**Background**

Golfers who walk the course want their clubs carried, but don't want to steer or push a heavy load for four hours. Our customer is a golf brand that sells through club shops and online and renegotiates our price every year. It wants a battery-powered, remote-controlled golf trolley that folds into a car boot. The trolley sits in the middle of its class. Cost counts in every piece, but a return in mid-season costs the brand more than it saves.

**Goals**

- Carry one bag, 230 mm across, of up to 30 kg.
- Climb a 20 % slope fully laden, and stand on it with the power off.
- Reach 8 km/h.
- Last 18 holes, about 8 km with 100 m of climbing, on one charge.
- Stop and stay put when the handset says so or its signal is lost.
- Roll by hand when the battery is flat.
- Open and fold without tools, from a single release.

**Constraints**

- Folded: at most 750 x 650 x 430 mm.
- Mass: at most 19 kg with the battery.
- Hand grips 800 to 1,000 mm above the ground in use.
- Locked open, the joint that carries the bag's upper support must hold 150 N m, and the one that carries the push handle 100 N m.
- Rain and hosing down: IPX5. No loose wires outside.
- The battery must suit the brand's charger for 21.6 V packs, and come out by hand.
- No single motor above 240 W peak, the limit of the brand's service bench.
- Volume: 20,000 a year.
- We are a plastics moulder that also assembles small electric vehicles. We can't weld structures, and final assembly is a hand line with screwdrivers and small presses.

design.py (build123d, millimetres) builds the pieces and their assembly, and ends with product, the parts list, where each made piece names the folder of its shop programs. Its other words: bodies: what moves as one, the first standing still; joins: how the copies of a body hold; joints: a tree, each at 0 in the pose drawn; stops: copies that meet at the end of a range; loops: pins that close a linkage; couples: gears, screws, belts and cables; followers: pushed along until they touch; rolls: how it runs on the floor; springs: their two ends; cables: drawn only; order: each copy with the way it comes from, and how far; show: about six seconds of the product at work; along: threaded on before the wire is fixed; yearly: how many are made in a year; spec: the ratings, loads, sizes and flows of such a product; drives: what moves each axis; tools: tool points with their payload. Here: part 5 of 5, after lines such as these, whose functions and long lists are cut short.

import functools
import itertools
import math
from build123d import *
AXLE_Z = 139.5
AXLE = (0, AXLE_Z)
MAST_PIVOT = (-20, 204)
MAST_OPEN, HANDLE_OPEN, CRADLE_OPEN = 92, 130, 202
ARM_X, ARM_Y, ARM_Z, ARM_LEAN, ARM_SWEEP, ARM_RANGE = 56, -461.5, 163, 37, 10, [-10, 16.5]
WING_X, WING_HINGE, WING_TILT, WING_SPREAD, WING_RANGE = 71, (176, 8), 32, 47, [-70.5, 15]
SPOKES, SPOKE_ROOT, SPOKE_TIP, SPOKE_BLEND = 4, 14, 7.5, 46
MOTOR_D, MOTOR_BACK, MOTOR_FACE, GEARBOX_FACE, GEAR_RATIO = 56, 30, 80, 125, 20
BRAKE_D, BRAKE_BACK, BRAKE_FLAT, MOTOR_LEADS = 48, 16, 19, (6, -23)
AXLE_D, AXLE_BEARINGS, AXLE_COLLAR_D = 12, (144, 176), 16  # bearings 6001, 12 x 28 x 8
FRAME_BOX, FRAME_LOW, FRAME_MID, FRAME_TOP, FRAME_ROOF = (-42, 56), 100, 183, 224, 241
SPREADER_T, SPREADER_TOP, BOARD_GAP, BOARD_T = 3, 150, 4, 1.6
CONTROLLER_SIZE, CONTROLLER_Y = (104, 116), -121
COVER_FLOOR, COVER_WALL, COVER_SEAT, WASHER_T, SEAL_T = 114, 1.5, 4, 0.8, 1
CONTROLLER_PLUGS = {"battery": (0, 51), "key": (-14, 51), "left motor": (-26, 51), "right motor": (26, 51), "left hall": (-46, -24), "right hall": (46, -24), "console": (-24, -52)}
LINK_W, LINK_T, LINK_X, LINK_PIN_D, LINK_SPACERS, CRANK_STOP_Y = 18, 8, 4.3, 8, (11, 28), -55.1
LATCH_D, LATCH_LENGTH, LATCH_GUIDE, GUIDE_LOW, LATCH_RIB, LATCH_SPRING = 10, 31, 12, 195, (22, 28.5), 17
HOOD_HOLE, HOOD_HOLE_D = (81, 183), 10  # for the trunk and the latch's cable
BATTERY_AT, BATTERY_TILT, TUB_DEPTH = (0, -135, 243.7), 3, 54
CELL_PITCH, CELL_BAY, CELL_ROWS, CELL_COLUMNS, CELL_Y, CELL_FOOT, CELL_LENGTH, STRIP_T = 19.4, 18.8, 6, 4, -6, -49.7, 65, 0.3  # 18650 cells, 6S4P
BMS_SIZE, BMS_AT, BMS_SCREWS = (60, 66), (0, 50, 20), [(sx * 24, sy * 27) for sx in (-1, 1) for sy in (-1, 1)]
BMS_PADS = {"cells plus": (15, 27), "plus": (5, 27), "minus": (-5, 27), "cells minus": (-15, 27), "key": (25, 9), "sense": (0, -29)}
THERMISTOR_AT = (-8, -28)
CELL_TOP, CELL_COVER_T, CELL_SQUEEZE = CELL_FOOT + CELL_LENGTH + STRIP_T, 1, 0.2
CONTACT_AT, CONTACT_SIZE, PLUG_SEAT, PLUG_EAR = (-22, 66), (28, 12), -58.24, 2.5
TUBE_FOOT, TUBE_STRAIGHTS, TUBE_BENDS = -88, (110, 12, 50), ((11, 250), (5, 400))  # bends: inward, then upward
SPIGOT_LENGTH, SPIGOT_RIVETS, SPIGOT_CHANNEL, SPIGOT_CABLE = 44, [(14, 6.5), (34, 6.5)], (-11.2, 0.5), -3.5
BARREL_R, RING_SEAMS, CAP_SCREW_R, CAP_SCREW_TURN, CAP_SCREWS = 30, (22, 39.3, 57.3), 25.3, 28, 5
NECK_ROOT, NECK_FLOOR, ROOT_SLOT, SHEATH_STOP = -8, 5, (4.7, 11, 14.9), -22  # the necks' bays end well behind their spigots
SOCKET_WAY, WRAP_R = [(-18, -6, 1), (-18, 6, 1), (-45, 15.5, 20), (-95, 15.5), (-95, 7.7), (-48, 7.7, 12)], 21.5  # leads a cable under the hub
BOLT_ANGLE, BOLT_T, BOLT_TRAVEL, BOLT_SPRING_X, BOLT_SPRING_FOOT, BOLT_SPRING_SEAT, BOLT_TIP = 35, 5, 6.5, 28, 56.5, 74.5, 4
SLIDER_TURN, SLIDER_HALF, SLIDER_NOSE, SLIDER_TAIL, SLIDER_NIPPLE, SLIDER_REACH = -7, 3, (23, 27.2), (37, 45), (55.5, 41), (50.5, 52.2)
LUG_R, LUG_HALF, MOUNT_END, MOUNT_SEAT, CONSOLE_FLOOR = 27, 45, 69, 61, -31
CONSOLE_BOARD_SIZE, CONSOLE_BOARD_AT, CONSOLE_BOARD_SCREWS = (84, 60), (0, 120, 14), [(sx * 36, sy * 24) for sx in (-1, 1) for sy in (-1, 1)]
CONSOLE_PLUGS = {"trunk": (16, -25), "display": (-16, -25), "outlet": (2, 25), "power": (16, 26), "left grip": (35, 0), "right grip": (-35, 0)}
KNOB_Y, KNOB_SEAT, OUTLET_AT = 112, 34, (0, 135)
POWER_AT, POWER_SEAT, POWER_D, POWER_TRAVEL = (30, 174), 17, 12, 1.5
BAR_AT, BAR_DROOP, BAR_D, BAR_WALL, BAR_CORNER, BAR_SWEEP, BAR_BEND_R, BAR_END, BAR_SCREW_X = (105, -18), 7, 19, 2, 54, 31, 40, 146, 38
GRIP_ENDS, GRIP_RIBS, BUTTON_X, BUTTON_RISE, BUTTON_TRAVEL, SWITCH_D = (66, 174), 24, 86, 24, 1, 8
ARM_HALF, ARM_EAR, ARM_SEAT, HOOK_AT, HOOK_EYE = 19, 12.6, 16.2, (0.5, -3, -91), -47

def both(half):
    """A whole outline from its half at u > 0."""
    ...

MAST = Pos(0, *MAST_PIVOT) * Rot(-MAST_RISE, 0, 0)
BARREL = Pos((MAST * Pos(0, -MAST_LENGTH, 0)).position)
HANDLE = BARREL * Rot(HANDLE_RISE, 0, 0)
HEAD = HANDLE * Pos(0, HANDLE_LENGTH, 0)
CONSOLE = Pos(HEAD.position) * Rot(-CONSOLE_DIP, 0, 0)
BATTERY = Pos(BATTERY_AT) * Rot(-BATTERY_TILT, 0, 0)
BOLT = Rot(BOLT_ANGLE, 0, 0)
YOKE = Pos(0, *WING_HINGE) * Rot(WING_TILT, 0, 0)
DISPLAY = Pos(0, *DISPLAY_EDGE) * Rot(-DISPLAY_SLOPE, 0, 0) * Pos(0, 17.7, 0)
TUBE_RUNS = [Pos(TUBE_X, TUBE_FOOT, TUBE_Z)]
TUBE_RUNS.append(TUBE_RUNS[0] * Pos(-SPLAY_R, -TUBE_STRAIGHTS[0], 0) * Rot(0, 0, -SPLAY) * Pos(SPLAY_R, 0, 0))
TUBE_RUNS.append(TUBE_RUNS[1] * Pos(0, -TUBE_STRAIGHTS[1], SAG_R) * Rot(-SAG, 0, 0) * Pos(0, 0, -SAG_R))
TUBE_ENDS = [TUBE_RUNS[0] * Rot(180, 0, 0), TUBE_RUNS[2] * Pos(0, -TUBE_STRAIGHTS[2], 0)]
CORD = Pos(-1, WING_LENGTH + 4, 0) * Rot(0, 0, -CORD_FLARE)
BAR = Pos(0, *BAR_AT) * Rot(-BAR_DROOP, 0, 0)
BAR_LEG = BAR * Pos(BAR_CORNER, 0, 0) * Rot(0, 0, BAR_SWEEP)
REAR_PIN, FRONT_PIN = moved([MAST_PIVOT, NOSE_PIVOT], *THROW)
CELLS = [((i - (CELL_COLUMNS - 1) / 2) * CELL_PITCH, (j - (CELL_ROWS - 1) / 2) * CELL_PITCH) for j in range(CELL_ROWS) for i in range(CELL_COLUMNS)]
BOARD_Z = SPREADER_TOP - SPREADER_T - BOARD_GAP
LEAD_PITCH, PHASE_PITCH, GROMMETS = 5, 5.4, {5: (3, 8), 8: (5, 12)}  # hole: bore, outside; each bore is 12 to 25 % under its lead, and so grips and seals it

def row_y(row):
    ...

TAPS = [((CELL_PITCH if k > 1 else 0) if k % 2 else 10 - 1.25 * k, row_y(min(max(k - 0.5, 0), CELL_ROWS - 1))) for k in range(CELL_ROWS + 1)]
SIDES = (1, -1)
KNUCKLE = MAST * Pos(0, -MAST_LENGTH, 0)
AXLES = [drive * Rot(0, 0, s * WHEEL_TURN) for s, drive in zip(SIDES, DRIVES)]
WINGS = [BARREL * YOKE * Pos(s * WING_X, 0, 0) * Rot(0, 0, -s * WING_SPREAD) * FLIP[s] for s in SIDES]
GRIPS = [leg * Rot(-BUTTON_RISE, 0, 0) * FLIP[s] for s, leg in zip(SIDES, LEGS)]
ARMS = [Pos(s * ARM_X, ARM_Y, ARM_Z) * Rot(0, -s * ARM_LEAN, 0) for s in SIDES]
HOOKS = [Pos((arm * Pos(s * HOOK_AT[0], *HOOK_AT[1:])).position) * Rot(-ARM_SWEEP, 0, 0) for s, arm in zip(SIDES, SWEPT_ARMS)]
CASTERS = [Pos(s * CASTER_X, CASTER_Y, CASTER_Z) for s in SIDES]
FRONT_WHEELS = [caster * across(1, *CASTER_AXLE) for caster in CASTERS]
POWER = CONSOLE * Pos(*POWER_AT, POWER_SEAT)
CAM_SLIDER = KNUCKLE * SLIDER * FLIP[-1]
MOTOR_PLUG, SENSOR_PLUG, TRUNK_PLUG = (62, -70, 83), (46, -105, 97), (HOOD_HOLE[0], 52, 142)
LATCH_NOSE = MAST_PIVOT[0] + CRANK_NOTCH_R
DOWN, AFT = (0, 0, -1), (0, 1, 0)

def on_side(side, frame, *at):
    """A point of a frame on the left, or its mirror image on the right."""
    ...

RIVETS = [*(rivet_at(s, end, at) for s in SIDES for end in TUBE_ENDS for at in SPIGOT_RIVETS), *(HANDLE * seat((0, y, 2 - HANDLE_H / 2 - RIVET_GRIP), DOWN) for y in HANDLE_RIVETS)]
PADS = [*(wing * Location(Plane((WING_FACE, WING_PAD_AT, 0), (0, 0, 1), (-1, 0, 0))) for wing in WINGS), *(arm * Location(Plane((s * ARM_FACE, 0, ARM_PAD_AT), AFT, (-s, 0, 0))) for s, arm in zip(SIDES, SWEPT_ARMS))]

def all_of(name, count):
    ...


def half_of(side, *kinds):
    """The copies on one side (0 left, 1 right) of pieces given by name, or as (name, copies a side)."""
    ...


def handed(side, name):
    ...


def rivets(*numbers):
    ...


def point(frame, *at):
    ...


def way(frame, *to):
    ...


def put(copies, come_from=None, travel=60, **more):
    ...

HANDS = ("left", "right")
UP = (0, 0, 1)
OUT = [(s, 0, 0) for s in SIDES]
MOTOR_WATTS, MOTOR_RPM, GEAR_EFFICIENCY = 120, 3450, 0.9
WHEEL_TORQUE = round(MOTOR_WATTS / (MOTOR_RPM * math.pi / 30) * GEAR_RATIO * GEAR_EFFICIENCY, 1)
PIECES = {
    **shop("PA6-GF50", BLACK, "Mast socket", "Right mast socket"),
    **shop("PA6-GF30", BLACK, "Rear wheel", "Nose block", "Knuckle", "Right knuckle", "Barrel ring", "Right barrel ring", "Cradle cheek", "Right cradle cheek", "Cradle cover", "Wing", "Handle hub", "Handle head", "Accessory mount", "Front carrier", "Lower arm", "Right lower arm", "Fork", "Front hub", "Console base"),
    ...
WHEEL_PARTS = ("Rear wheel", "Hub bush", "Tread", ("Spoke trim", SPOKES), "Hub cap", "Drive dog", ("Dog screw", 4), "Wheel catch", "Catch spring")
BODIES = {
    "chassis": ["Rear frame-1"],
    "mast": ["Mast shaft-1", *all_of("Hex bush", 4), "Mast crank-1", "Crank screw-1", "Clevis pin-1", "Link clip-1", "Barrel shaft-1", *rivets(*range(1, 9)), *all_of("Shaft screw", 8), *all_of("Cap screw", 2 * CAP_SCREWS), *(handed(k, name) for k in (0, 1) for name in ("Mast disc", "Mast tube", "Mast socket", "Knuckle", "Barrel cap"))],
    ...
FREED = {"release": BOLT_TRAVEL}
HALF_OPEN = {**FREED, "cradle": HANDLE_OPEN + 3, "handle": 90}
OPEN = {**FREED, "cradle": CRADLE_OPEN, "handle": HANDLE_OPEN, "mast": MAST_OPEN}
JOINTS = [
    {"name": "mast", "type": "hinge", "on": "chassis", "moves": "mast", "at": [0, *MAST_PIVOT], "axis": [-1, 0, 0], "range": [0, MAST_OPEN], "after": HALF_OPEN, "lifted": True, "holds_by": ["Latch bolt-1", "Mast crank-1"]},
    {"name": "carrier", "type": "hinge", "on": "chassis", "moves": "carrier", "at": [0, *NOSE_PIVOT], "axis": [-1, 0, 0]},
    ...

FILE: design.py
STOPS = [
    {"joint": "mast", "at": 0, "between": ["Handle hub-1", "Bumper-1"]},
    {"joint": "mast", "at": MAST_OPEN, "between": ["Mast crank-1", "Rear frame-1"]},
    *({"joint": "cradle", "at": at, "between": ["Lock bolt-1", "Mast disc-1"]} for at in (0, CRADLE_OPEN)),
    *({"joint": "handle", "at": at, "between": ["Stop pin-1", "Mast disc-1"]} for at in (0, HANDLE_OPEN)),
    {"joint": "release", "at": 0, "between": ["Lock bolt-1", "Mast disc-1"]},
    {"joint": "release", "at": BOLT_TRAVEL, "between": ["Lock bolt-1", "Cradle cheek-1"]},
]
JOINS = [
    ["Link clip-1", "Clevis pin-1", "snap"], ["Battery socket-1", "Battery tub-1", "glue"], ["Thermistor-1", "Bridge strip-2", "glue"], ["Controller gasket-1", "Controller cover-1", "glue"], ["Battery gasket-1", "Battery tub-1", "glue"], ["Console gasket-1", "Console top-1", "glue"], ["Latch pin-1", "Rear frame-1", "press"],
    ["Battery tub-1", "Battery deck-1", "snap"],  # with the mast up, the pack lifts out by its grips for charging
    *([*rivets(k + 1), "crimp"] for k in range(len(RIVETS))),  # the mandrel's head stays in the rivet as it is set
    *([grommet, "Controller cover-1", "snap"] for grommet in (*all_of("Lead grommet", 6), *all_of("Motor grommet", 2))),
    ["Cell pad-1", "Battery tub-1", "glue"], ["Cell cover-1", "Bridge strip-4", "glue"], *([f"Bridge strip-{k}", "Cell pad-1", "glue"] for k in (1, 3, 5)), ["Gap pad-1", "Heat spreader-1", "glue"],
    *([cell, holder, "glue"] for cell in all_of("Cell", len(CELLS)) for holder in all_of("Cell holder", 2)),
    *([f"Bridge strip-{row + 1}", f"Cell-{row * CELL_COLUMNS + k + 1}", "weld"] for row in range(CELL_ROWS - 1) for k in range(2 * CELL_COLUMNS)),  # resistance spot welds, through the plating
    *([f"End strip-{end + 1}", f"Cell-{end * (len(CELLS) - CELL_COLUMNS) + k + 1}", "weld"] for end in (0, 1) for k in range(CELL_COLUMNS)),
    ["Display window-1", "Console top-1", "glue"], ["Display-1", "Display window-1", "glue"], ["Encoder body-1", "Console board-1", "solder"], ["Speed knob-1", "Encoder shaft-1", "press"], ["Bar bush-1", "Handlebar-1", "press"],
    ["Cord hook-1", "Cord loop-1", "clamp"], ["Cord keeper-1", "Cord loop-2", "clamp"],
]
# The cradle's cam draws the mast's latch by a lined Bowden cable, whose sheath runs from the right knuckle to the adjuster through 400 degrees, with no bend under R15: 36 N at the latch are 72 N at the slider. Its bow in the hood pays out what winds on the mast's hub.
COUPLES = [{"follows": "latch", "drive": "slider", "ratio": 1, "cable": True}]
FOLLOWERS = [{"joint": "slider", "between": ["Cam slider-1", "Right cradle cheek-1"], "toward": -1}]
DRIVEN = []
SPRINGS = [{"copy": "Latch spring-1", "from": ["latch", [0, LATCH_NOSE + LATCH_LENGTH, MAST_PIVOT[1]]], "to": ["chassis", [0, LATCH_NOSE + LATCH_LENGTH + LATCH_SPRING, MAST_PIVOT[1]]]}]
for k, (s, hand) in enumerate(zip(SIDES, HANDS)):
    n = k + 1
    BODIES |= {
        f"{hand} wheel": half_of(k, *WHEEL_PARTS, "Stub axle", "Drive pin", "Gearbox output", ("Axle bearing inner", 2)),
        f"{hand} rotor": half_of(k, "Motor rotor"),
        f"{hand} caster": half_of(k, "Fork", "Front axle", "Front axle nut", "Wheel spacer", ("Wheel washer", 2), ("Wheel bearing inner", 2), ("Stem bearing outer", 2)),
        f"{hand} front wheel": half_of(k, "Front hub", "Front tyre", ("Wheel bearing outer", 2)),
        f"{hand} button": half_of(k, "Grip button", "Switch plunger"),
        f"{hand} arm": [handed(k, "Lower arm"), f"Bag pad-{n + 2}", f"Snap hook-{n}"],
        f"{hand} wing": [*half_of(k, "Wing", "Bag pad", "Cord loop", "Cord clip"), ("Cord hook-1", "Cord keeper-1")[k]],
    }
    JOINTS += [
        {"name": f"{hand} drive", "type": "hinge", "on": "chassis", "moves": f"{hand} wheel", "at": [s * AXLE_BEARINGS[1], *AXLE], "axis": [1, 0, 0]},
        {"name": f"{hand} rotor", "type": "hinge", "on": "chassis", "moves": f"{hand} rotor", "at": [s * MOTOR_FACE, *AXLE], "axis": [1, 0, 0]},
        {"name": f"{hand} swivel", "type": "hinge", "on": "carrier", "moves": f"{hand} caster", "at": point(CASTERS[k], 0, 12, 0), "axis": AFT, "after": OPEN},
        {"name": f"{hand} roll", "type": "hinge", "on": f"{hand} caster", "moves": f"{hand} front wheel", "at": point(FRONT_WHEELS[k], 0, 0, 0), "axis": [1, 0, 0]},
        {"name": f"{hand} assist", "type": "slide", "on": "handle", "moves": f"{hand} button", "at": point(GRIPS[k], BUTTON_X, -10, 0), "axis": way(GRIPS[k], *AFT), "range": [0, BUTTON_TRAVEL]},
        {"name": f"{hand} arm", "type": "hinge", "on": "carrier", "moves": f"{hand} arm", "at": point(ARMS[k], 0, 0, 0), "axis": [0, -s, 0], "range": ARM_RANGE, "holds_by": [f"Wave washer-{2 * n + 4}", handed(k, "Lower arm")]},
        {"name": f"{hand} wing", "type": "hinge", "on": "cradle", "moves": f"{hand} wing", "at": point(WINGS[k], 0, 0, 0), "axis": way(YOKE, 0, 0, -s), "range": WING_RANGE, "after": OPEN, "holds_by": [f"Wave washer-{2 * n}", f"Wing-{n}"]},
    ]
    STOPS += [*({"joint": f"{hand} arm", "at": at, "between": [handed(k, "Lower arm"), "Front carrier-1"]} for at in ARM_RANGE), *({"joint": f"{hand} wing", "at": at, "between": [f"Wing-{n}", handed(k, "Cradle cheek")]} for at in WING_RANGE)]
    COUPLES.append({"follows": f"{hand} rotor", "drive": f"{hand} drive", "ratio": GEAR_RATIO, "between": [f"Motor rotor-{n}", f"Gearbox output-{n}"], "unit": True})
    DRIVEN.append({"joint": f"{hand} drive", "by": [f"Motor stator-{n}", f"Motor rotor-{n}"], "rated": WHEEL_TORQUE, "peak": 2 * WHEEL_TORQUE, "speed": 6 * MOTOR_RPM / GEAR_RATIO, "brake": True})
    SPRINGS.append({"copy": f"Bolt spring-{n}", "from": ["release", point(BARREL * BOLT, s * BOLT_SPRING_X, BOLT_SPRING_FOOT, 0)], "to": ["cradle", point(BARREL * BOLT, s * BOLT_SPRING_X, BOLT_SPRING_SEAT, 0)]})
    JOINS += [
        [f"Tread-{n}", f"Rear wheel-{n}", "overmould"], [f"Hub cap-{n}", f"Rear wheel-{n}", "glue"], *([trim, f"Rear wheel-{n}", "glue"] for trim in half_of(k, ("Spoke trim", SPOKES))),
        [f"Wheel catch-{n}", f"Stub axle-{n}", "snap"],  # a sprung slider in the axle's groove: while it is pressed, the wheel pulls off
        [f"Stem insert-{n}", "Front carrier-1", "press"], [f"Hub bush-{n}", f"Rear wheel-{n}", "press"], [f"Handle disc-{n}", "Handle hub-1", "press"],
        [handed(k, "Mast socket"), "Mast shaft-1", "press"], [handed(k, "Knuckle"), "Barrel shaft-1", "press"],
        [f"Snap hook-{n}", handed(k, "Lower arm"), "linked"],  # it swings in the arm's eye, and unhooks for the bag
        [f"Drive pin-{n}", f"Stub axle-{n}", "press"], [f"Circlip-{n}", f"Bearing carrier-{n}", "snap"], [f"Shaft seal-{n}", f"Bearing carrier-{n}", "press"],
        *([ring, f"{host}-{n}", "press"] for name, host in (("Axle bearing inner", "Stub axle"), ("Axle bearing outer", "Bearing carrier"), ("Stem bearing outer", "Fork"), ("Wheel bearing outer", "Front hub")) for ring in half_of(k, (name, 2))),
        [f"Nose bush-{n}", "Nose block-1", "press"], [f"Stop pin-{n}", "Handle hub-1", "glue"], [f"Tube plug-{n}", "Anti-tip post-1", "press"], [f"Front tyre-{n}", f"Front hub-{n}", "overmould"],
        [f"Bag pad-{n}", f"Wing-{n}", "glue"], [f"Bag pad-{n + 2}", handed(k, "Lower arm"), "glue"],  # pegged, primed and bonded with cyanoacrylate
        [f"Cord loop-{n}", f"Wing-{n}", "tie"], [f"Cord clip-{n}", f"Cord loop-{n}", "clamp"],
        [handed(k, "Grip"), "Handlebar-1", "press"], [f"Grip switch-{n}", "Handlebar-1", "glue"], [f"Grip button-{n}", f"Switch plunger-{n}", "glue"],
    ]

def drive_steps(k):
    out, back = OUT[k], OUT[1 - k]
    bearing = lambda i: [f"Axle bearing {ring}-{2 * k + i}" for ring in ("inner", "outer")]
    return [
        {"group": f"axle {k + 1}", "steps": [put(half_of(k, "Stub axle")), put(bearing(1), back), put(bearing(2), out)]},
        {"group": f"drive {k + 1}", "steps": [
            put(half_of(k, "Bearing carrier")), put(f"@axle {k + 1}", out, 100), put(half_of(k, "Circlip"), out), put(half_of(k, "Shaft seal"), out), put(half_of(k, "Drive pin"), way(AXLES[k], 1, 0, 0), 40),
            put(half_of(k, "Motor stator", "Motor brake", "Motor rotor", "Gearbox case", "Gearbox output"), back, 80), put(half_of(k, ("Gearbox screw", 4)), out, 110)]},
        put(f"@drive {k + 1}", out, 100), put(half_of(k, ("Carrier screw", 4)), out, 170),
    ]


def wheel_steps(k):
    out, back = OUT[k], OUT[1 - k]
    return [
        {"group": f"wheel {k + 1}", "steps": [
            put(half_of(k, "Rear wheel")), put(half_of(k, "Tread"), out, 90), put(half_of(k, "Hub bush"), out, 30), put(half_of(k, ("Spoke trim", SPOKES)), out), put(half_of(k, "Hub cap"), out),
            put(half_of(k, "Wheel catch"), back, 20), put(half_of(k, "Catch spring"), back, 20), put(half_of(k, "Drive dog"), back, 20), put(half_of(k, ("Dog screw", 4)), back, 35)]},
        put(f"@wheel {k + 1}", out, 90),
    ]


def caster_steps(k):
    out, back = OUT
    bearing = lambda name, i: [f"{name} bearing {ring}-{2 * k + i}" for ring in ("inner", "outer")]
    return [
        put(half_of(k, "Stem insert"), AFT, 30), put(half_of(k, "Stem washer"), AFT, 20),
        {"group": f"fork {k + 1}", "steps": [put(half_of(k, "Fork")), put(bearing("Stem", 1), (0, -1, 0), 20), put(half_of(k, "Stem spacer"), AFT, 120), put(bearing("Stem", 2), AFT, 120)]},
        put(f"@fork {k + 1}", AFT), put(half_of(k, "Caster stem"), AFT, 150),
        {"group": f"front wheel {k + 1}", "steps": [put(half_of(k, "Front hub")), put(half_of(k, "Front tyre"), out), put(bearing("Wheel", 1), out, 20), put(half_of(k, "Wheel spacer"), back), put(bearing("Wheel", 2), back, 20), put(f"Wheel washer-{2 * k + 1}", out, 10), put(f"Wheel washer-{2 * k + 2}", back, 10)]},
        put(f"@front wheel {k + 1}", AFT, 110), put(half_of(k, "Front axle"), out, 90), put(half_of(k, "Front axle nut"), back, 20),
    ]


def leg_steps(k):
    return [
        {"group": f"leg {k + 1}", "steps": [
            put(handed(k, "Mast tube")), *(put(handed(k, name), on_side(SIDES[k], MAST * end, 0, 0, 0) - on_side(SIDES[k], MAST * end, 0, 1, 0)) for name, end in zip(("Mast socket", "Knuckle"), TUBE_ENDS)),
            *(put(rivets(4 * k + i + 1), way(RIVETS[4 * k + i], *UP), 20) for i in range(4))]},
        put(f"@leg {k + 1}", OUT[k]), put([f"Shaft screw-{4 * end + 2 * k + i}" for end in (0, 1) for i in (1, 2)], OUT[k], 20),
        *([put("Cam slider-1", OUT[k], 25)] if k else []), put(handed(k, "Barrel cap"), OUT[k], 20), put(half_of(k, ("Cap screw", CAP_SCREWS)), OUT[k], 20),
    ]


def wing_steps(k):
    wing = WINGS[k]
    return [
        {"group": f"wing {k + 1}", "steps": [
            put(half_of(k, "Wing")), put(half_of(k, "Cord loop"), in_place="threaded"), put(half_of(k, "Bag pad"), way(wing, -1, 0, 0), 20),
            put(("Cord hook-1", "Cord keeper-1")[k], path=[way(wing * CORD, 0, -14, 0), way(wing * CORD, 25, 0, 0)]), put(half_of(k, "Cord clip"), way(wing * CORD, 1, 0, 0), 20)]},
        put(f"Wave washer-{2 * k + 1}", way(YOKE, *UP), 10), put(f"Wave washer-{2 * k + 2}", way(YOKE, *DOWN), 10), put(f"@wing {k + 1}", way(wing, *AFT), 40), put(half_of(k, "Wing bolt"), way(YOKE, *UP), 70), put(f"Hinge nut-{k + 1}", way(YOKE, *DOWN), 20),
    ]


def each_side(steps):
    return [step for k in (0, 1) for step in steps(k)]


CONSOLE_UP, CONSOLE_DOWN, BATTERY_UP, BATTERY_DOWN = way(CONSOLE, *UP), way(CONSOLE, *DOWN), way(BATTERY, *UP), way(BATTERY, *DOWN)
# The trunk hangs on the console as a pigtail. Its 7 mm plug goes ahead through head, tube, hub, barrel shaft, left leg and hood as each is fitted; the Bowden cable lies in the right leg before it is riveted.
ORDER = [
    put("Rear frame-1"), put("Spine-1", UP), put(all_of("Spine screw", 4), UP, 25), put("Nose block-1", (0, -1, 0)), put(all_of("Nose bolt", 2), OUT[0]), put(all_of("Nose nut", 2), OUT[1], 20),
    *each_side(lambda k: [put(half_of(k, "Nose bush"), OUT[k], 20), put(half_of(k, "Hex bush"), OUT[k], 25)]),
    put("Nose plate-1", (0, -1, 0)), *each_side(lambda k: [put(half_of(k, "Nose plate screw"), OUT[k], 20)]), put(["Nose plate screw-3", "Nose plate screw-4"], (0, -1, 0), 20),
    put("Nose cap-1", UP, 100), put("Bumper-1", UP, 20), put("Bumper screw-1", UP, 30), put("Spine cover-1", UP, 110), put(all_of("Spine cover screw", 2), DOWN, 100),
    {"group": "linkage", "steps": [put("Mast crank-1"), put("Clevis pin-1", OUT[1], 25), put("Fold link-1", OUT[0], 20), put("Link clip-1", DOWN, 25)]}, put("@linkage", DOWN, 150),
    put("Mast shaft-1", OUT[0], 200), put("Crank screw-1", way(MAST, *DOWN), 100), put("Latch pin-1", UP, 30), put("Latch bolt-1", AFT, 110), put("Latch spring-1", AFT, 80), put("Cable adjuster-1", AFT), put("Battery plug-1", BATTERY_DOWN), put(all_of("Plug screw", 2), BATTERY_DOWN),
    put("Heat spreader-1", DOWN), put("Gap pad-1", DOWN), put(all_of("Board spacer", 4), DOWN), put("Controller board-1", DOWN),
    {"group": "controller cover", "steps": [put("Controller cover-1"), put([*all_of("Lead grommet", 6), *all_of("Motor grommet", 2)], DOWN, 10), put("Controller gasket-1", UP, 10)]},
    put("@controller cover", DOWN), put([*all_of("Screw seal ring", 4), *all_of("Screw seal lip", 4)], DOWN), put(all_of("Controller screw", 4), DOWN, 70),
    put("Battery deck-1", UP, 140), put(all_of("Deck screw", 2), UP, 25), put("Rear hood-1", UP, 150), *each_side(drive_steps), put([*all_of("Motor plug", 2), *all_of("Sensor plug", 2)], DOWN),
    {"group": "anti-tip", "steps": [
        put("Anti-tip post-1"), put("Tube plug-1", (0, -1, 0), 15), put("Tube plug-2", AFT, 15), put("Anti-tip plate-1", OUT[0], 20), put(all_of("Anti-tip bolt", 2), OUT[0]), put("Anti-tip axle-1", OUT[0]), put("Anti-tip wheel-1", OUT[1]), put("Anti-tip plate-2", OUT[1], 30), put([*all_of("Anti-tip nut", 2), "Anti-tip axle nut-1"], OUT[1], 30)]},
    put("@anti-tip", AFT, 110), put("Post screw-1", UP, 140), put("Post nut-1", DOWN, 20),
    {"group": "cells", "steps": [
        put("Cell holder-1"), put(all_of("Cell", len(CELLS)), BATTERY_UP, 70), put("Cell holder-2", BATTERY_UP, 20),
        put(["Bridge strip-1", "Bridge strip-3", "Bridge strip-5"], BATTERY_DOWN, 10), put(["Bridge strip-2", "Bridge strip-4", *all_of("End strip", 2)], BATTERY_UP, 10), put("Thermistor-1", BATTERY_UP, 10), put("Cell cover-1", BATTERY_UP, 10)]},
    {"group": "lid", "steps": [put("Battery lid-1"), put("Protection board-1", BATTERY_DOWN, 40), put(all_of("Protection board screw", 4), BATTERY_DOWN, 45)]},
    {"group": "battery", "steps": [put("Battery tub-1"), put("Battery socket-1", BATTERY_UP), put("Cell pad-1", BATTERY_UP), put("@cells", BATTERY_UP), put("Battery gasket-1", BATTERY_UP, 30), put("@lid", BATTERY_UP, 40), put(all_of("Battery washer", 4), BATTERY_DOWN, 70), put(all_of("Battery screw", 4), BATTERY_DOWN, 70)]},
    put("@battery", BATTERY_UP, 100),
    {"group": "carrier", "steps": [
        put("Front carrier-1"), *caster_steps(1), *caster_steps(0),
        *each_side(lambda k: [{"group": f"arm {k + 1}", "steps": [put(handed(k, "Lower arm")), put(f"Bag pad-{k + 3}", way(PADS[k + 2], *UP), 20), put(half_of(k, "Snap hook"), in_place="opened")]}, put(f"@arm {k + 1}", way(ARMS[k], 0.2 * SIDES[k], 0, -1)), put(half_of(k + 2, ("Wave washer", 2)), way(ARMS[k], SIDES[k], 0, 1), 20)]),
        put(all_of("Arm bolt", 2), (0, -1, 0)), put(["Hinge nut-3", "Hinge nut-4"], AFT, 20)]},
    put("@carrier", DOWN, 200), put(["Short link spacer-1", "Long link spacer-1"], (0, 1, -1), 30), put(["Nose shaft-1", "Link pin-1"], OUT[0], 80),
    *each_side(lambda k: [put(handed(k, "Pivot cover"), OUT[k], 12), put(half_of(k, "Pivot sleeve"), OUT[k], 12), put(half_of(k, "Pivot screw", "Link pin screw"), OUT[k], 25)]),
    {"group": "console top", "steps": [
        put("Console top-1"), put("Console gasket-1", CONSOLE_DOWN, 10), put(["Power switch-1", "Power button-1"], CONSOLE_UP, 50), put("Switch nut-1", CONSOLE_DOWN, 30), put("Encoder seal-1", CONSOLE_DOWN, 40),
        {"group": "display", "steps": [put("Display window-1"), put("Display-1", way(CONSOLE * DISPLAY, *DOWN), 20)]}, put("@display", way(CONSOLE * DISPLAY, *UP), 20),
        {"group": "console board", "steps": [put("Console board-1"), put(["Encoder body-1", "Encoder shaft-1"], CONSOLE_UP, 20)]}, put("@console board", CONSOLE_DOWN), put(all_of("Console board screw", 4), CONSOLE_DOWN, 30), put("Speed knob-1", CONSOLE_UP, 30)]},
    {"group": "console base", "steps": [
        put("Console base-1"), put("USB outlet-1", CONSOLE_DOWN, 30), put("Outlet nut-1", CONSOLE_UP), put("Handlebar-1", CONSOLE_UP), put("Bar bush-1", way(CONSOLE * BAR, *UP), 30),
        put(all_of("Bar bolt", 2), CONSOLE_DOWN, 45), put(all_of("Saddle washer", 2), CONSOLE_UP, 40), put(all_of("Bar nut", 2), CONSOLE_UP, 40),
        *each_side(lambda k: [put(handed(k, "Bar fairing"), way(GRIPS[k], 1, 0, 0), 160), put(handed(k, "Grip"), way(GRIPS[k], 1, 0, 0), 90), put(half_of(k, "Grip screw"), way(GRIPS[k], 0, 0, -SIDES[k]), 20), put(half_of(k, "Grip switch", "Switch plunger"), way(GRIPS[k], 0, -1, 0), 25), put(half_of(k, "Grip button"), way(GRIPS[k], 0, -1, 0), 15)])]},
    {"group": "handle", "steps": [
        put("Handle tube-1"), put("Handle hub-1", way(HANDLE, 0, -1, 0)), put("Handle head-1", way(HANDLE, *AFT)), put(rivets(9), way(HANDLE, *DOWN), 20), put(rivets(10), way(HANDLE, *DOWN), 20),
        put("@console base", CONSOLE_DOWN), put(all_of("Tail screw", 2), CONSOLE_UP, 50), put("@console top", CONSOLE_UP), put(all_of("Console screw", 4), CONSOLE_DOWN, 70),
        *each_side(lambda k: [put(half_of(k, "Accessory mount"), OUT[k], 40)]), put("Console bolt-1", OUT[0], 140), put("Console nut-1", OUT[1], 25),
        *each_side(lambda k: [put(half_of(k, "Stop pin"), OUT[k], 35), put(half_of(k, "Handle disc"), OUT[k], 20), put(f"Hex bush-{k + 3}", OUT[k], 25)]), put("Barrel shaft-1", OUT[0], 100), *each_side(lambda k: [put(handed(k, "Mast disc"), OUT[k], 40)]),
        {"group": "release", "steps": [put("Lock bolt-1"), put("Release-1", way(BOLT, *UP), 20), put(all_of("Release screw", 2), way(BOLT, *DOWN), 20)]},
        put("@release", way(BOLT, *AFT), 40), put(all_of("Bolt spring", 2), way(BOLT, *AFT), 30), *each_side(lambda k: [put(handed(k, "Barrel ring"), OUT[k], 45), put(handed(k, "Cradle cheek"), OUT[k]), put(half_of(k, ("Ring screw", 2)), OUT[k], 35)]),
        put("Cradle cover-1", UP, 40), put(all_of("Cradle cover screw", 4), UP, 30), *each_side(wing_steps)]},
    put("@handle", UP, 120), *each_side(leg_steps),
    put("Trunk plug-1", DOWN, 90), put("Belly pan-1", DOWN, 110), put(all_of("Pan screw", 2), DOWN, 45), put(all_of("Belly screw", 8), DOWN, 120),
    *each_side(lambda k: [put(handed(k, "Side cover"), OUT[k], 130), put(half_of(k, ("Side cover screw", 2)), OUT[k])]), *each_side(wheel_steps),
]


def cable(d, *stretches, finish="black rubber"):
    """Stretches are (body, points); at each point the cable runs from the one before toward the one after."""
    stations = [(body, Vector(p)) for body, points in stretches for p in points]
    steps = [(b[1] - a[1]).normalized() for a, b in zip(stations, stations[1:])]
    ways = [(a + b).normalized() for a, b in zip([steps[0], *steps], [*steps, steps[-1]])]
    return {"d": d, "finish": finish, "through": [[body, list(p), list(w)] for (body, p), w in zip(stations, ways)]}


def along(frame, *points, side=1):
    return [on_side(side, frame, *p) for p in points]


def up_the_mast(side):
    """Under the hub, on which it winds as the mast rises, and through socket and tube into the knuckle's neck."""
    return [
        *along(MAST, (HOOD_HOLE[0], -12, -WRAP_R), (HOOD_HOLE[0], -34, -WRAP_R), (82, -56, -15), side=side),
        *along(MAST * TUBE_ENDS[0], (-3, -10, SPIGOT_CABLE), (-2, 10, SPIGOT_CABLE), (-1, SPIGOT_LENGTH + 4, SPIGOT_CABLE), side=side),
        *along(MAST * TUBE_RUNS[0], (0, -TUBE_STRAIGHTS[0], 0), side=side), *along(MAST * TUBE_RUNS[1], (0, 0, -2), side=side),
        *along(MAST * TUBE_ENDS[1], (-1, SPIGOT_LENGTH + 4, SPIGOT_CABLE), (-1, SHEATH_STOP, SPIGOT_CABLE), side=side),
    ]


def out_of_the_hood(side):
    return along(Location(), (HOOD_HOLE[0], 3, HOOD_HOLE[1]), (HOOD_HOLE[0], MAST_PIVOT[0], MAST_PIVOT[1] - WRAP_R), side=side)


def into_plug(at, axis, end):
    """The straight run into the plug's end, which lies so far along the axis from its middle."""
    return [tuple(Vector(at) + Vector(axis) * reach) for reach in (end + math.copysign(2, end), end)]


def motor_leads(side, hand):
    """The controller's pigtail and the motor's, each up to their plug."""
    y, z = side * MOTOR_LEADS[0], AXLE_Z + MOTOR_LEADS[1]
    near = [(26, -77, 94), (27, -92, 86), (31, -108, 84), (45, -117, 83), (58, -110, 83), *into_plug(MOTOR_PLUG, AFT, -25)]
    far = [*into_plug(MOTOR_PLUG, AFT, 25)[::-1], (58, y - 24, 82), (42, y - 4, 81), (20, y, 81), (4, y, 87), (-1, y, 99), (4, y, 111), (BRAKE_BACK, y, z), (MOTOR_BACK, y, z)]
    return [*out_of_the_cover(f"{hand} motor"), *along(Location(), *near, side=side)], along(Location(), *far, side=side)


def sensor_leads(side, hand):
    y, z = -side * MOTOR_LEADS[0], AXLE_Z + MOTOR_LEADS[1]
    near = [(46, -141.5, 100.5), *into_plug(SENSOR_PLUG, AFT, -20)]
    far = [*into_plug(SENSOR_PLUG, AFT, 20)[::-1], (45, -50, 96), (38, y - 16, 93), (20, y - 1, 92), (8, y, 96), (4.5, y, 104), (8, y, 113), (BRAKE_BACK, y, z), (MOTOR_BACK, y, z)]
    return [*out_of_the_cover(f"{hand} hall"), *along(Location(), *near, side=side)], along(Location(), *far, side=side)


def out_of_the_cover(name, aside=0):
    """From a plug of the controller straight down through its grommet."""
    x, y = CONTROLLER_PLUGS[name]
    return [(aside - x, y + CONTROLLER_Y, z) for z in (BOARD_Z - BOARD_T - 7, COVER_FLOOR + 6, COVER_FLOOR - 5)]


def console_plug(name, above=7):
    return point(CONSOLE * Pos(CONSOLE_BOARD_AT), *CONSOLE_PLUGS[name], BOARD_T + above)


def pack_pad(name, below=0):
    return point(BATTERY * Pos(BMS_AT), *BMS_PADS[name], -below)


def from_the_sense_plug(x, *points):
    edge = BMS_AT[1] + BMS_PADS["sense"][1] - 3
    return along(BATTERY, (x, edge, BMS_AT[2] + 3.4), (x, edge - 5, BMS_AT[2] + 3.2), *points)


def tap_wire(k):
    """To the strip between groups k - 1 and k: the even ones lie on top, the odd ones are reached down a hole of the holders."""
    pin, (x, y), over = 5 - 1.25 * k, TAPS[k], CELL_TOP + CELL_COVER_T + 0.9 + 0.3 * k
    back = math.copysign(5, 8 - y)
    down = [(x, y, CELL_TOP - 4), (x, y, CELL_FOOT + 3.5), (x + 3.6, y, CELL_FOOT)] if k % 2 else [(x, y, CELL_TOP)]
    return from_the_sense_plug(pin, (pin, 8, over + 1.5), (x, y + back, over), (x, y + back / 5, over - 0.6), *down)


# Supply rails
#   21.6 V (18 to 25.2), 12 A rated and 24 A peak: 24 cells, 6S4P, through the protection board's 30 A fuse and switches, the blade connector and two 2.5 mm2 leads to the controller.
#   12 V, 0.3 A: the controller's step-down converter, for the gate drivers.   5 V, 0.1 A: its regulator, for the Hall sensors and the bus.   3.3 V: its processor and inertial sensor.
#   21.6 V, 1 A, fused on the controller: up the six-core trunk to the console, which makes 5 V for the display and 3.3 V for its radio, and feeds the USB outlet.
#   21.6 V, 1.2 A, fused on the controller: the two brake coils, pulsed down to a third once they have lifted.
# Each motor hangs on a three-phase bridge of its own (3 x 1.5 mm2, 12 A peak); an eight-core lead serves its three Hall sensors, thermistor and brake. Both leads have a plug under the controller.
# Downhill the bridges brake into the pack; when it is full, or opens, they short the windings instead, and a suppressor diode bridges the change.
# Stop: the knob's push clears a latch on the console, with no processor between; so do the handset's stop key and loss of its signal, after a ramp. The trunk's RUN core then falls.
#   Without RUN, on silence of the bus, after a watchdog reset or without supply, the gate drivers and the brake coils are off, and the brakes' springs hold both wheels.
# Power: the console's latching switch ties the KEY core to plus. By the third blade it boots the protection board and frees its switches; when it is off, or the pack is out, the pack gives nothing. On the charger, the adapter lead ties that blade to plus.
# The two grip switches reach the console board inside the handlebar.
RED_WIRE, KEY_WIRE = "red rubber", "yellow rubber"
BLADES = [(CONTACT_AT[0] + x, CONTACT_AT[1]) for x in (9, -9)]
CABLES = [
    cable(3.4, ("chassis", [*along(BATTERY, (CELL_PITCH, row_y(CELL_ROWS - 1) + 6, CELL_TOP - 1), (CELL_PITCH, 56, 12.5), (18, 65, 7), (16, 73, 7.5)), pack_pad("cells plus", 6), pack_pad("cells plus")]), finish=RED_WIRE),
    cable(3.4, ("chassis", [*along(BATTERY, (-CELL_PITCH, row_y(0) - 6, CELL_TOP - 1), (-20, -67, 11), (-26, -70, 3), (-37, -66, 0), (-44, -56, 0), (-45, -6, 0), (-44, 48, 0), (-37, 61, 0), (-24, 72, 3), (-16, 76.5, 8)), pack_pad("cells minus", 6), pack_pad("cells minus")])),
    cable(1.6, ("chassis", [pack_pad("key"), pack_pad("key", 6), *along(BATTERY, (22, 62, 1), (0, 64, 1), (-18, 66, -8), (*CONTACT_AT, -24), (*CONTACT_AT, 14 - TUB_DEPTH))]), finish=KEY_WIRE),
    cable(3.4, ("chassis", [*along(BATTERY, (*CONTACT_AT, -TUB_DEPTH - 12)), (CONTACT_AT[0], -69, 163), (CONTACT_AT[0], -56, 156), (-14, -44, 145), (10, -43, 116), (14, -49, 101), (14, -58, 97), (14, -67, 101), *out_of_the_cover("key")[::-1]]), finish=KEY_WIRE),
    *(cable(1, ("chassis", tap_wire(k)), finish="white rubber") for k in range(CELL_ROWS + 1)),
    cable(1.4, ("chassis", from_the_sense_plug(-4.4, (-7, -8, 19), (THERMISTOR_AT[0], THERMISTOR_AT[1] + 9, CELL_TOP + 1), (THERMISTOR_AT[0], THERMISTOR_AT[1] + 5, CELL_TOP + 0.7)))),
    cable(3.4, ("chassis", [pack_pad("plus"), pack_pad("plus", 7), *along(BATTERY, (1, 73, 4), (-7, 69, -2), (*BLADES[0], -22), (*BLADES[0], 14 - TUB_DEPTH))]), finish=RED_WIRE),
    cable(3.4, ("chassis", [pack_pad("minus"), pack_pad("minus", 14), *along(BATTERY, (*BLADES[1], -22), (*BLADES[1], 14 - TUB_DEPTH))])),
    *(cable(3.4, ("chassis", [*along(BATTERY, (*blade, -TUB_DEPTH - 12)), (blade[0], -69, 163), (blade[0], -56, 156), (blade[0] + 2, -49, 145), (x, -48, 112), (x, -51, 101), (x, -59, 97), (x, -67, 101), *out_of_the_cover("battery", x)[::-1]]), finish=finish) for blade, x, finish in zip(BLADES, (LEAD_PITCH, -LEAD_PITCH), (RED_WIRE, "black rubber"))),
    *(cable(6, ("chassis", lead)) for s, hand in zip(SIDES, HANDS) for lead in motor_leads(s, hand)),
    *(cable(4, ("chassis", lead)) for s, hand in zip(SIDES, HANDS) for lead in sensor_leads(s, hand)),
    cable(4, ("chassis", [*out_of_the_cover("console"), (28, -172, 99), (42, -167, 95), (59, -152, 99), (66, -125, 104), (66, -90, 105), (70, -62, 102), (78, -35, 97), (81, 0, 94), (81, 30, 96), (81, 48, 109), *into_plug(TRUNK_PLUG, UP, -17)])),
    cable(4, ("chassis", [*into_plug(TRUNK_PLUG, UP, 17)[::-1], (81, 54, 180), (82, 50, 204), (82, 36, 210), (82, 24, 200), (81, 15, 187), *out_of_the_hood(1)]),
          ("mast", [*up_the_mast(1), *along(KNUCKLE, (55.5, 46, -6.5), (59.5, 38, -8), (62.6, 28, -9.5), (63, 15.2, -10.2), (63, 6.7, -6.7), (60, 0.7, -0.7), (51.5, -1.7, 1.7), (30, 0, 0), (12, -2.4, 0), (3.5, 0.8, 1.8))]),
          ("handle", [*along(HANDLE, (0, 9.5, 3.2), (0, 20, 2), (0, 34, 0)), *along(HEAD, (0, -60, 3), (0, -28, 10.5), (0, 26, 10.5)), *along(CONSOLE, (8, 56, 22), (15, 82, 28)), console_plug("trunk", 11), console_plug("trunk")])),
    cable(3, ("slider", along(CAM_SLIDER, (SLIDER_NIPPLE[0], SLIDER_TAIL[1], 0))), ("mast", up_the_mast(-1)[::-1]),
          ("chassis", [*out_of_the_hood(-1)[::-1], (-85, 16, 190), (-91, 25, 203), (-93, 33, 218), (-89, 44, 229), (-78, 55, 231), (-61, 63, 219), (-43, 69, 207), (-16, 75, 204), (-4.4, 70.6, 204), (0, FRAME_BOX[1] + 5.5, MAST_PIVOT[1]), (0, FRAME_BOX[1] - 2, MAST_PIVOT[1])]),
          ("latch", [(0, LATCH_NOSE + LATCH_LENGTH, MAST_PIVOT[1])])),
    cable(3, ("handle", [console_plug("display"), console_plug("display", 12), *along(CONSOLE, (-16, 78, 28)), *along(CONSOLE * DISPLAY, (-16, 0, -14), (-16, 0, -8.5))])),
    cable(2.4, ("handle", [console_plug("power"), console_plug("power", 12), *along(CONSOLE, (18, 155, 24), (20, 156, 8), (23, 159, -8), (27, 167, -14)), point(POWER, 0, 0, -22)])),
    cable(3, ("handle", [console_plug("outlet"), console_plug("outlet", 13), *along(CONSOLE, (0, 156, 22), (0, 154, 4), (0, 140, -3), (*OUTLET_AT, CONSOLE_FLOOR + 20))])),
    *(cable(3, ("handle", [console_plug(f"{hand} grip"), console_plug(f"{hand} grip", 11), *along(CONSOLE, (47, 118, 20), (40, 115, 8), (20, 110, 5), (7, 106, 2), side=s), *along(CONSOLE * BAR, (1.8, 0, 13), (1.9, 0, 5), (8, 1, 0.5), (BAR_SCREW_X - 6, 4.6, 0), (BAR_SCREW_X + 6, 4.6, 0), side=s), *along(CONSOLE * BAR_LEG, (12, 0, 0), (BUTTON_X - 4, 0, 0), side=s)])) for s, hand in zip(SIDES, HANDS)),
    cable(5.5, ("left arm", along(HOOKS[0], (0, 0, HOOK_EYE))), ("carrier", both([(103, -499, 23), (64, -502, 7.5), (22, -503, 3.5)])), ("right arm", along(HOOKS[1], (0, 0, HOOK_EYE))), finish="#4b4b4e rubber"),
]

product = {
    "name": "Remote-controlled electric golf trolley",
    "yearly": 20000,
    "pieces": PIECES,
    "bodies": BODIES,
    "joins": JOINS,
    "joints": JOINTS,
    "stops": STOPS,
    "loops": [{"between": ["link", "carrier"], "at": [LINK_X, *FRONT_PIN], "axis": [1, 0, 0]}],
    "couples": COUPLES,
    "followers": FOLLOWERS,
    "springs": SPRINGS,
    "drives": DRIVEN,
    "tools": [{"on": "Front carrier-1", "at": [0, -456, 75], "payload_kg": 30}],  # the bag stands here once the trolley is unfolded, and also leans on the cradle
    "cables": CABLES,
    "order": ORDER,
    "rolls": {"along": [0, -1, 0], "wheels": [[f"{hand} drive", f"Tread-{k + 1}"] for k, hand in enumerate(HANDS)]},
    "show": [
        {"move": FREED, "seconds": 0.4},
        {"move": HALF_OPEN, "seconds": 1.2},
        {"move": {"handle": HANDLE_OPEN, "mast": MAST_OPEN}, "seconds": 1.3},
        {"move": OPEN, "seconds": 0.6},
        {"move": {"release": 0, "power": POWER_TRAVEL, "left assist": BUTTON_TRAVEL, "right assist": BUTTON_TRAVEL, "speed knob": 90}, "seconds": 0.4},
        {"move": {"roll": 880, "left roll": 660, "right roll": 660}, "seconds": 1.4, "steady": True},
        {"move": {"left drive": 500, "right drive": 700, "left roll": 1000, "right roll": 1200, "left swivel": 35, "right swivel": 28}, "seconds": 1.2},
    ],
    "spec": {
        "grams": 17200, "size": [565, 720, 384], "volts": 21.6, "watts": 2 * MOTOR_WATTS,
        "ip": 5,  # IPX5: pack, controller and the console's seam are gasketed, its controls are sealed, and spray that enters beside the head or the bar drains off under the varnished board
        "loads": [{"joint": "mast", "newton_metres": 150}, {"joint": "handle", "newton_metres": 100}]},
}
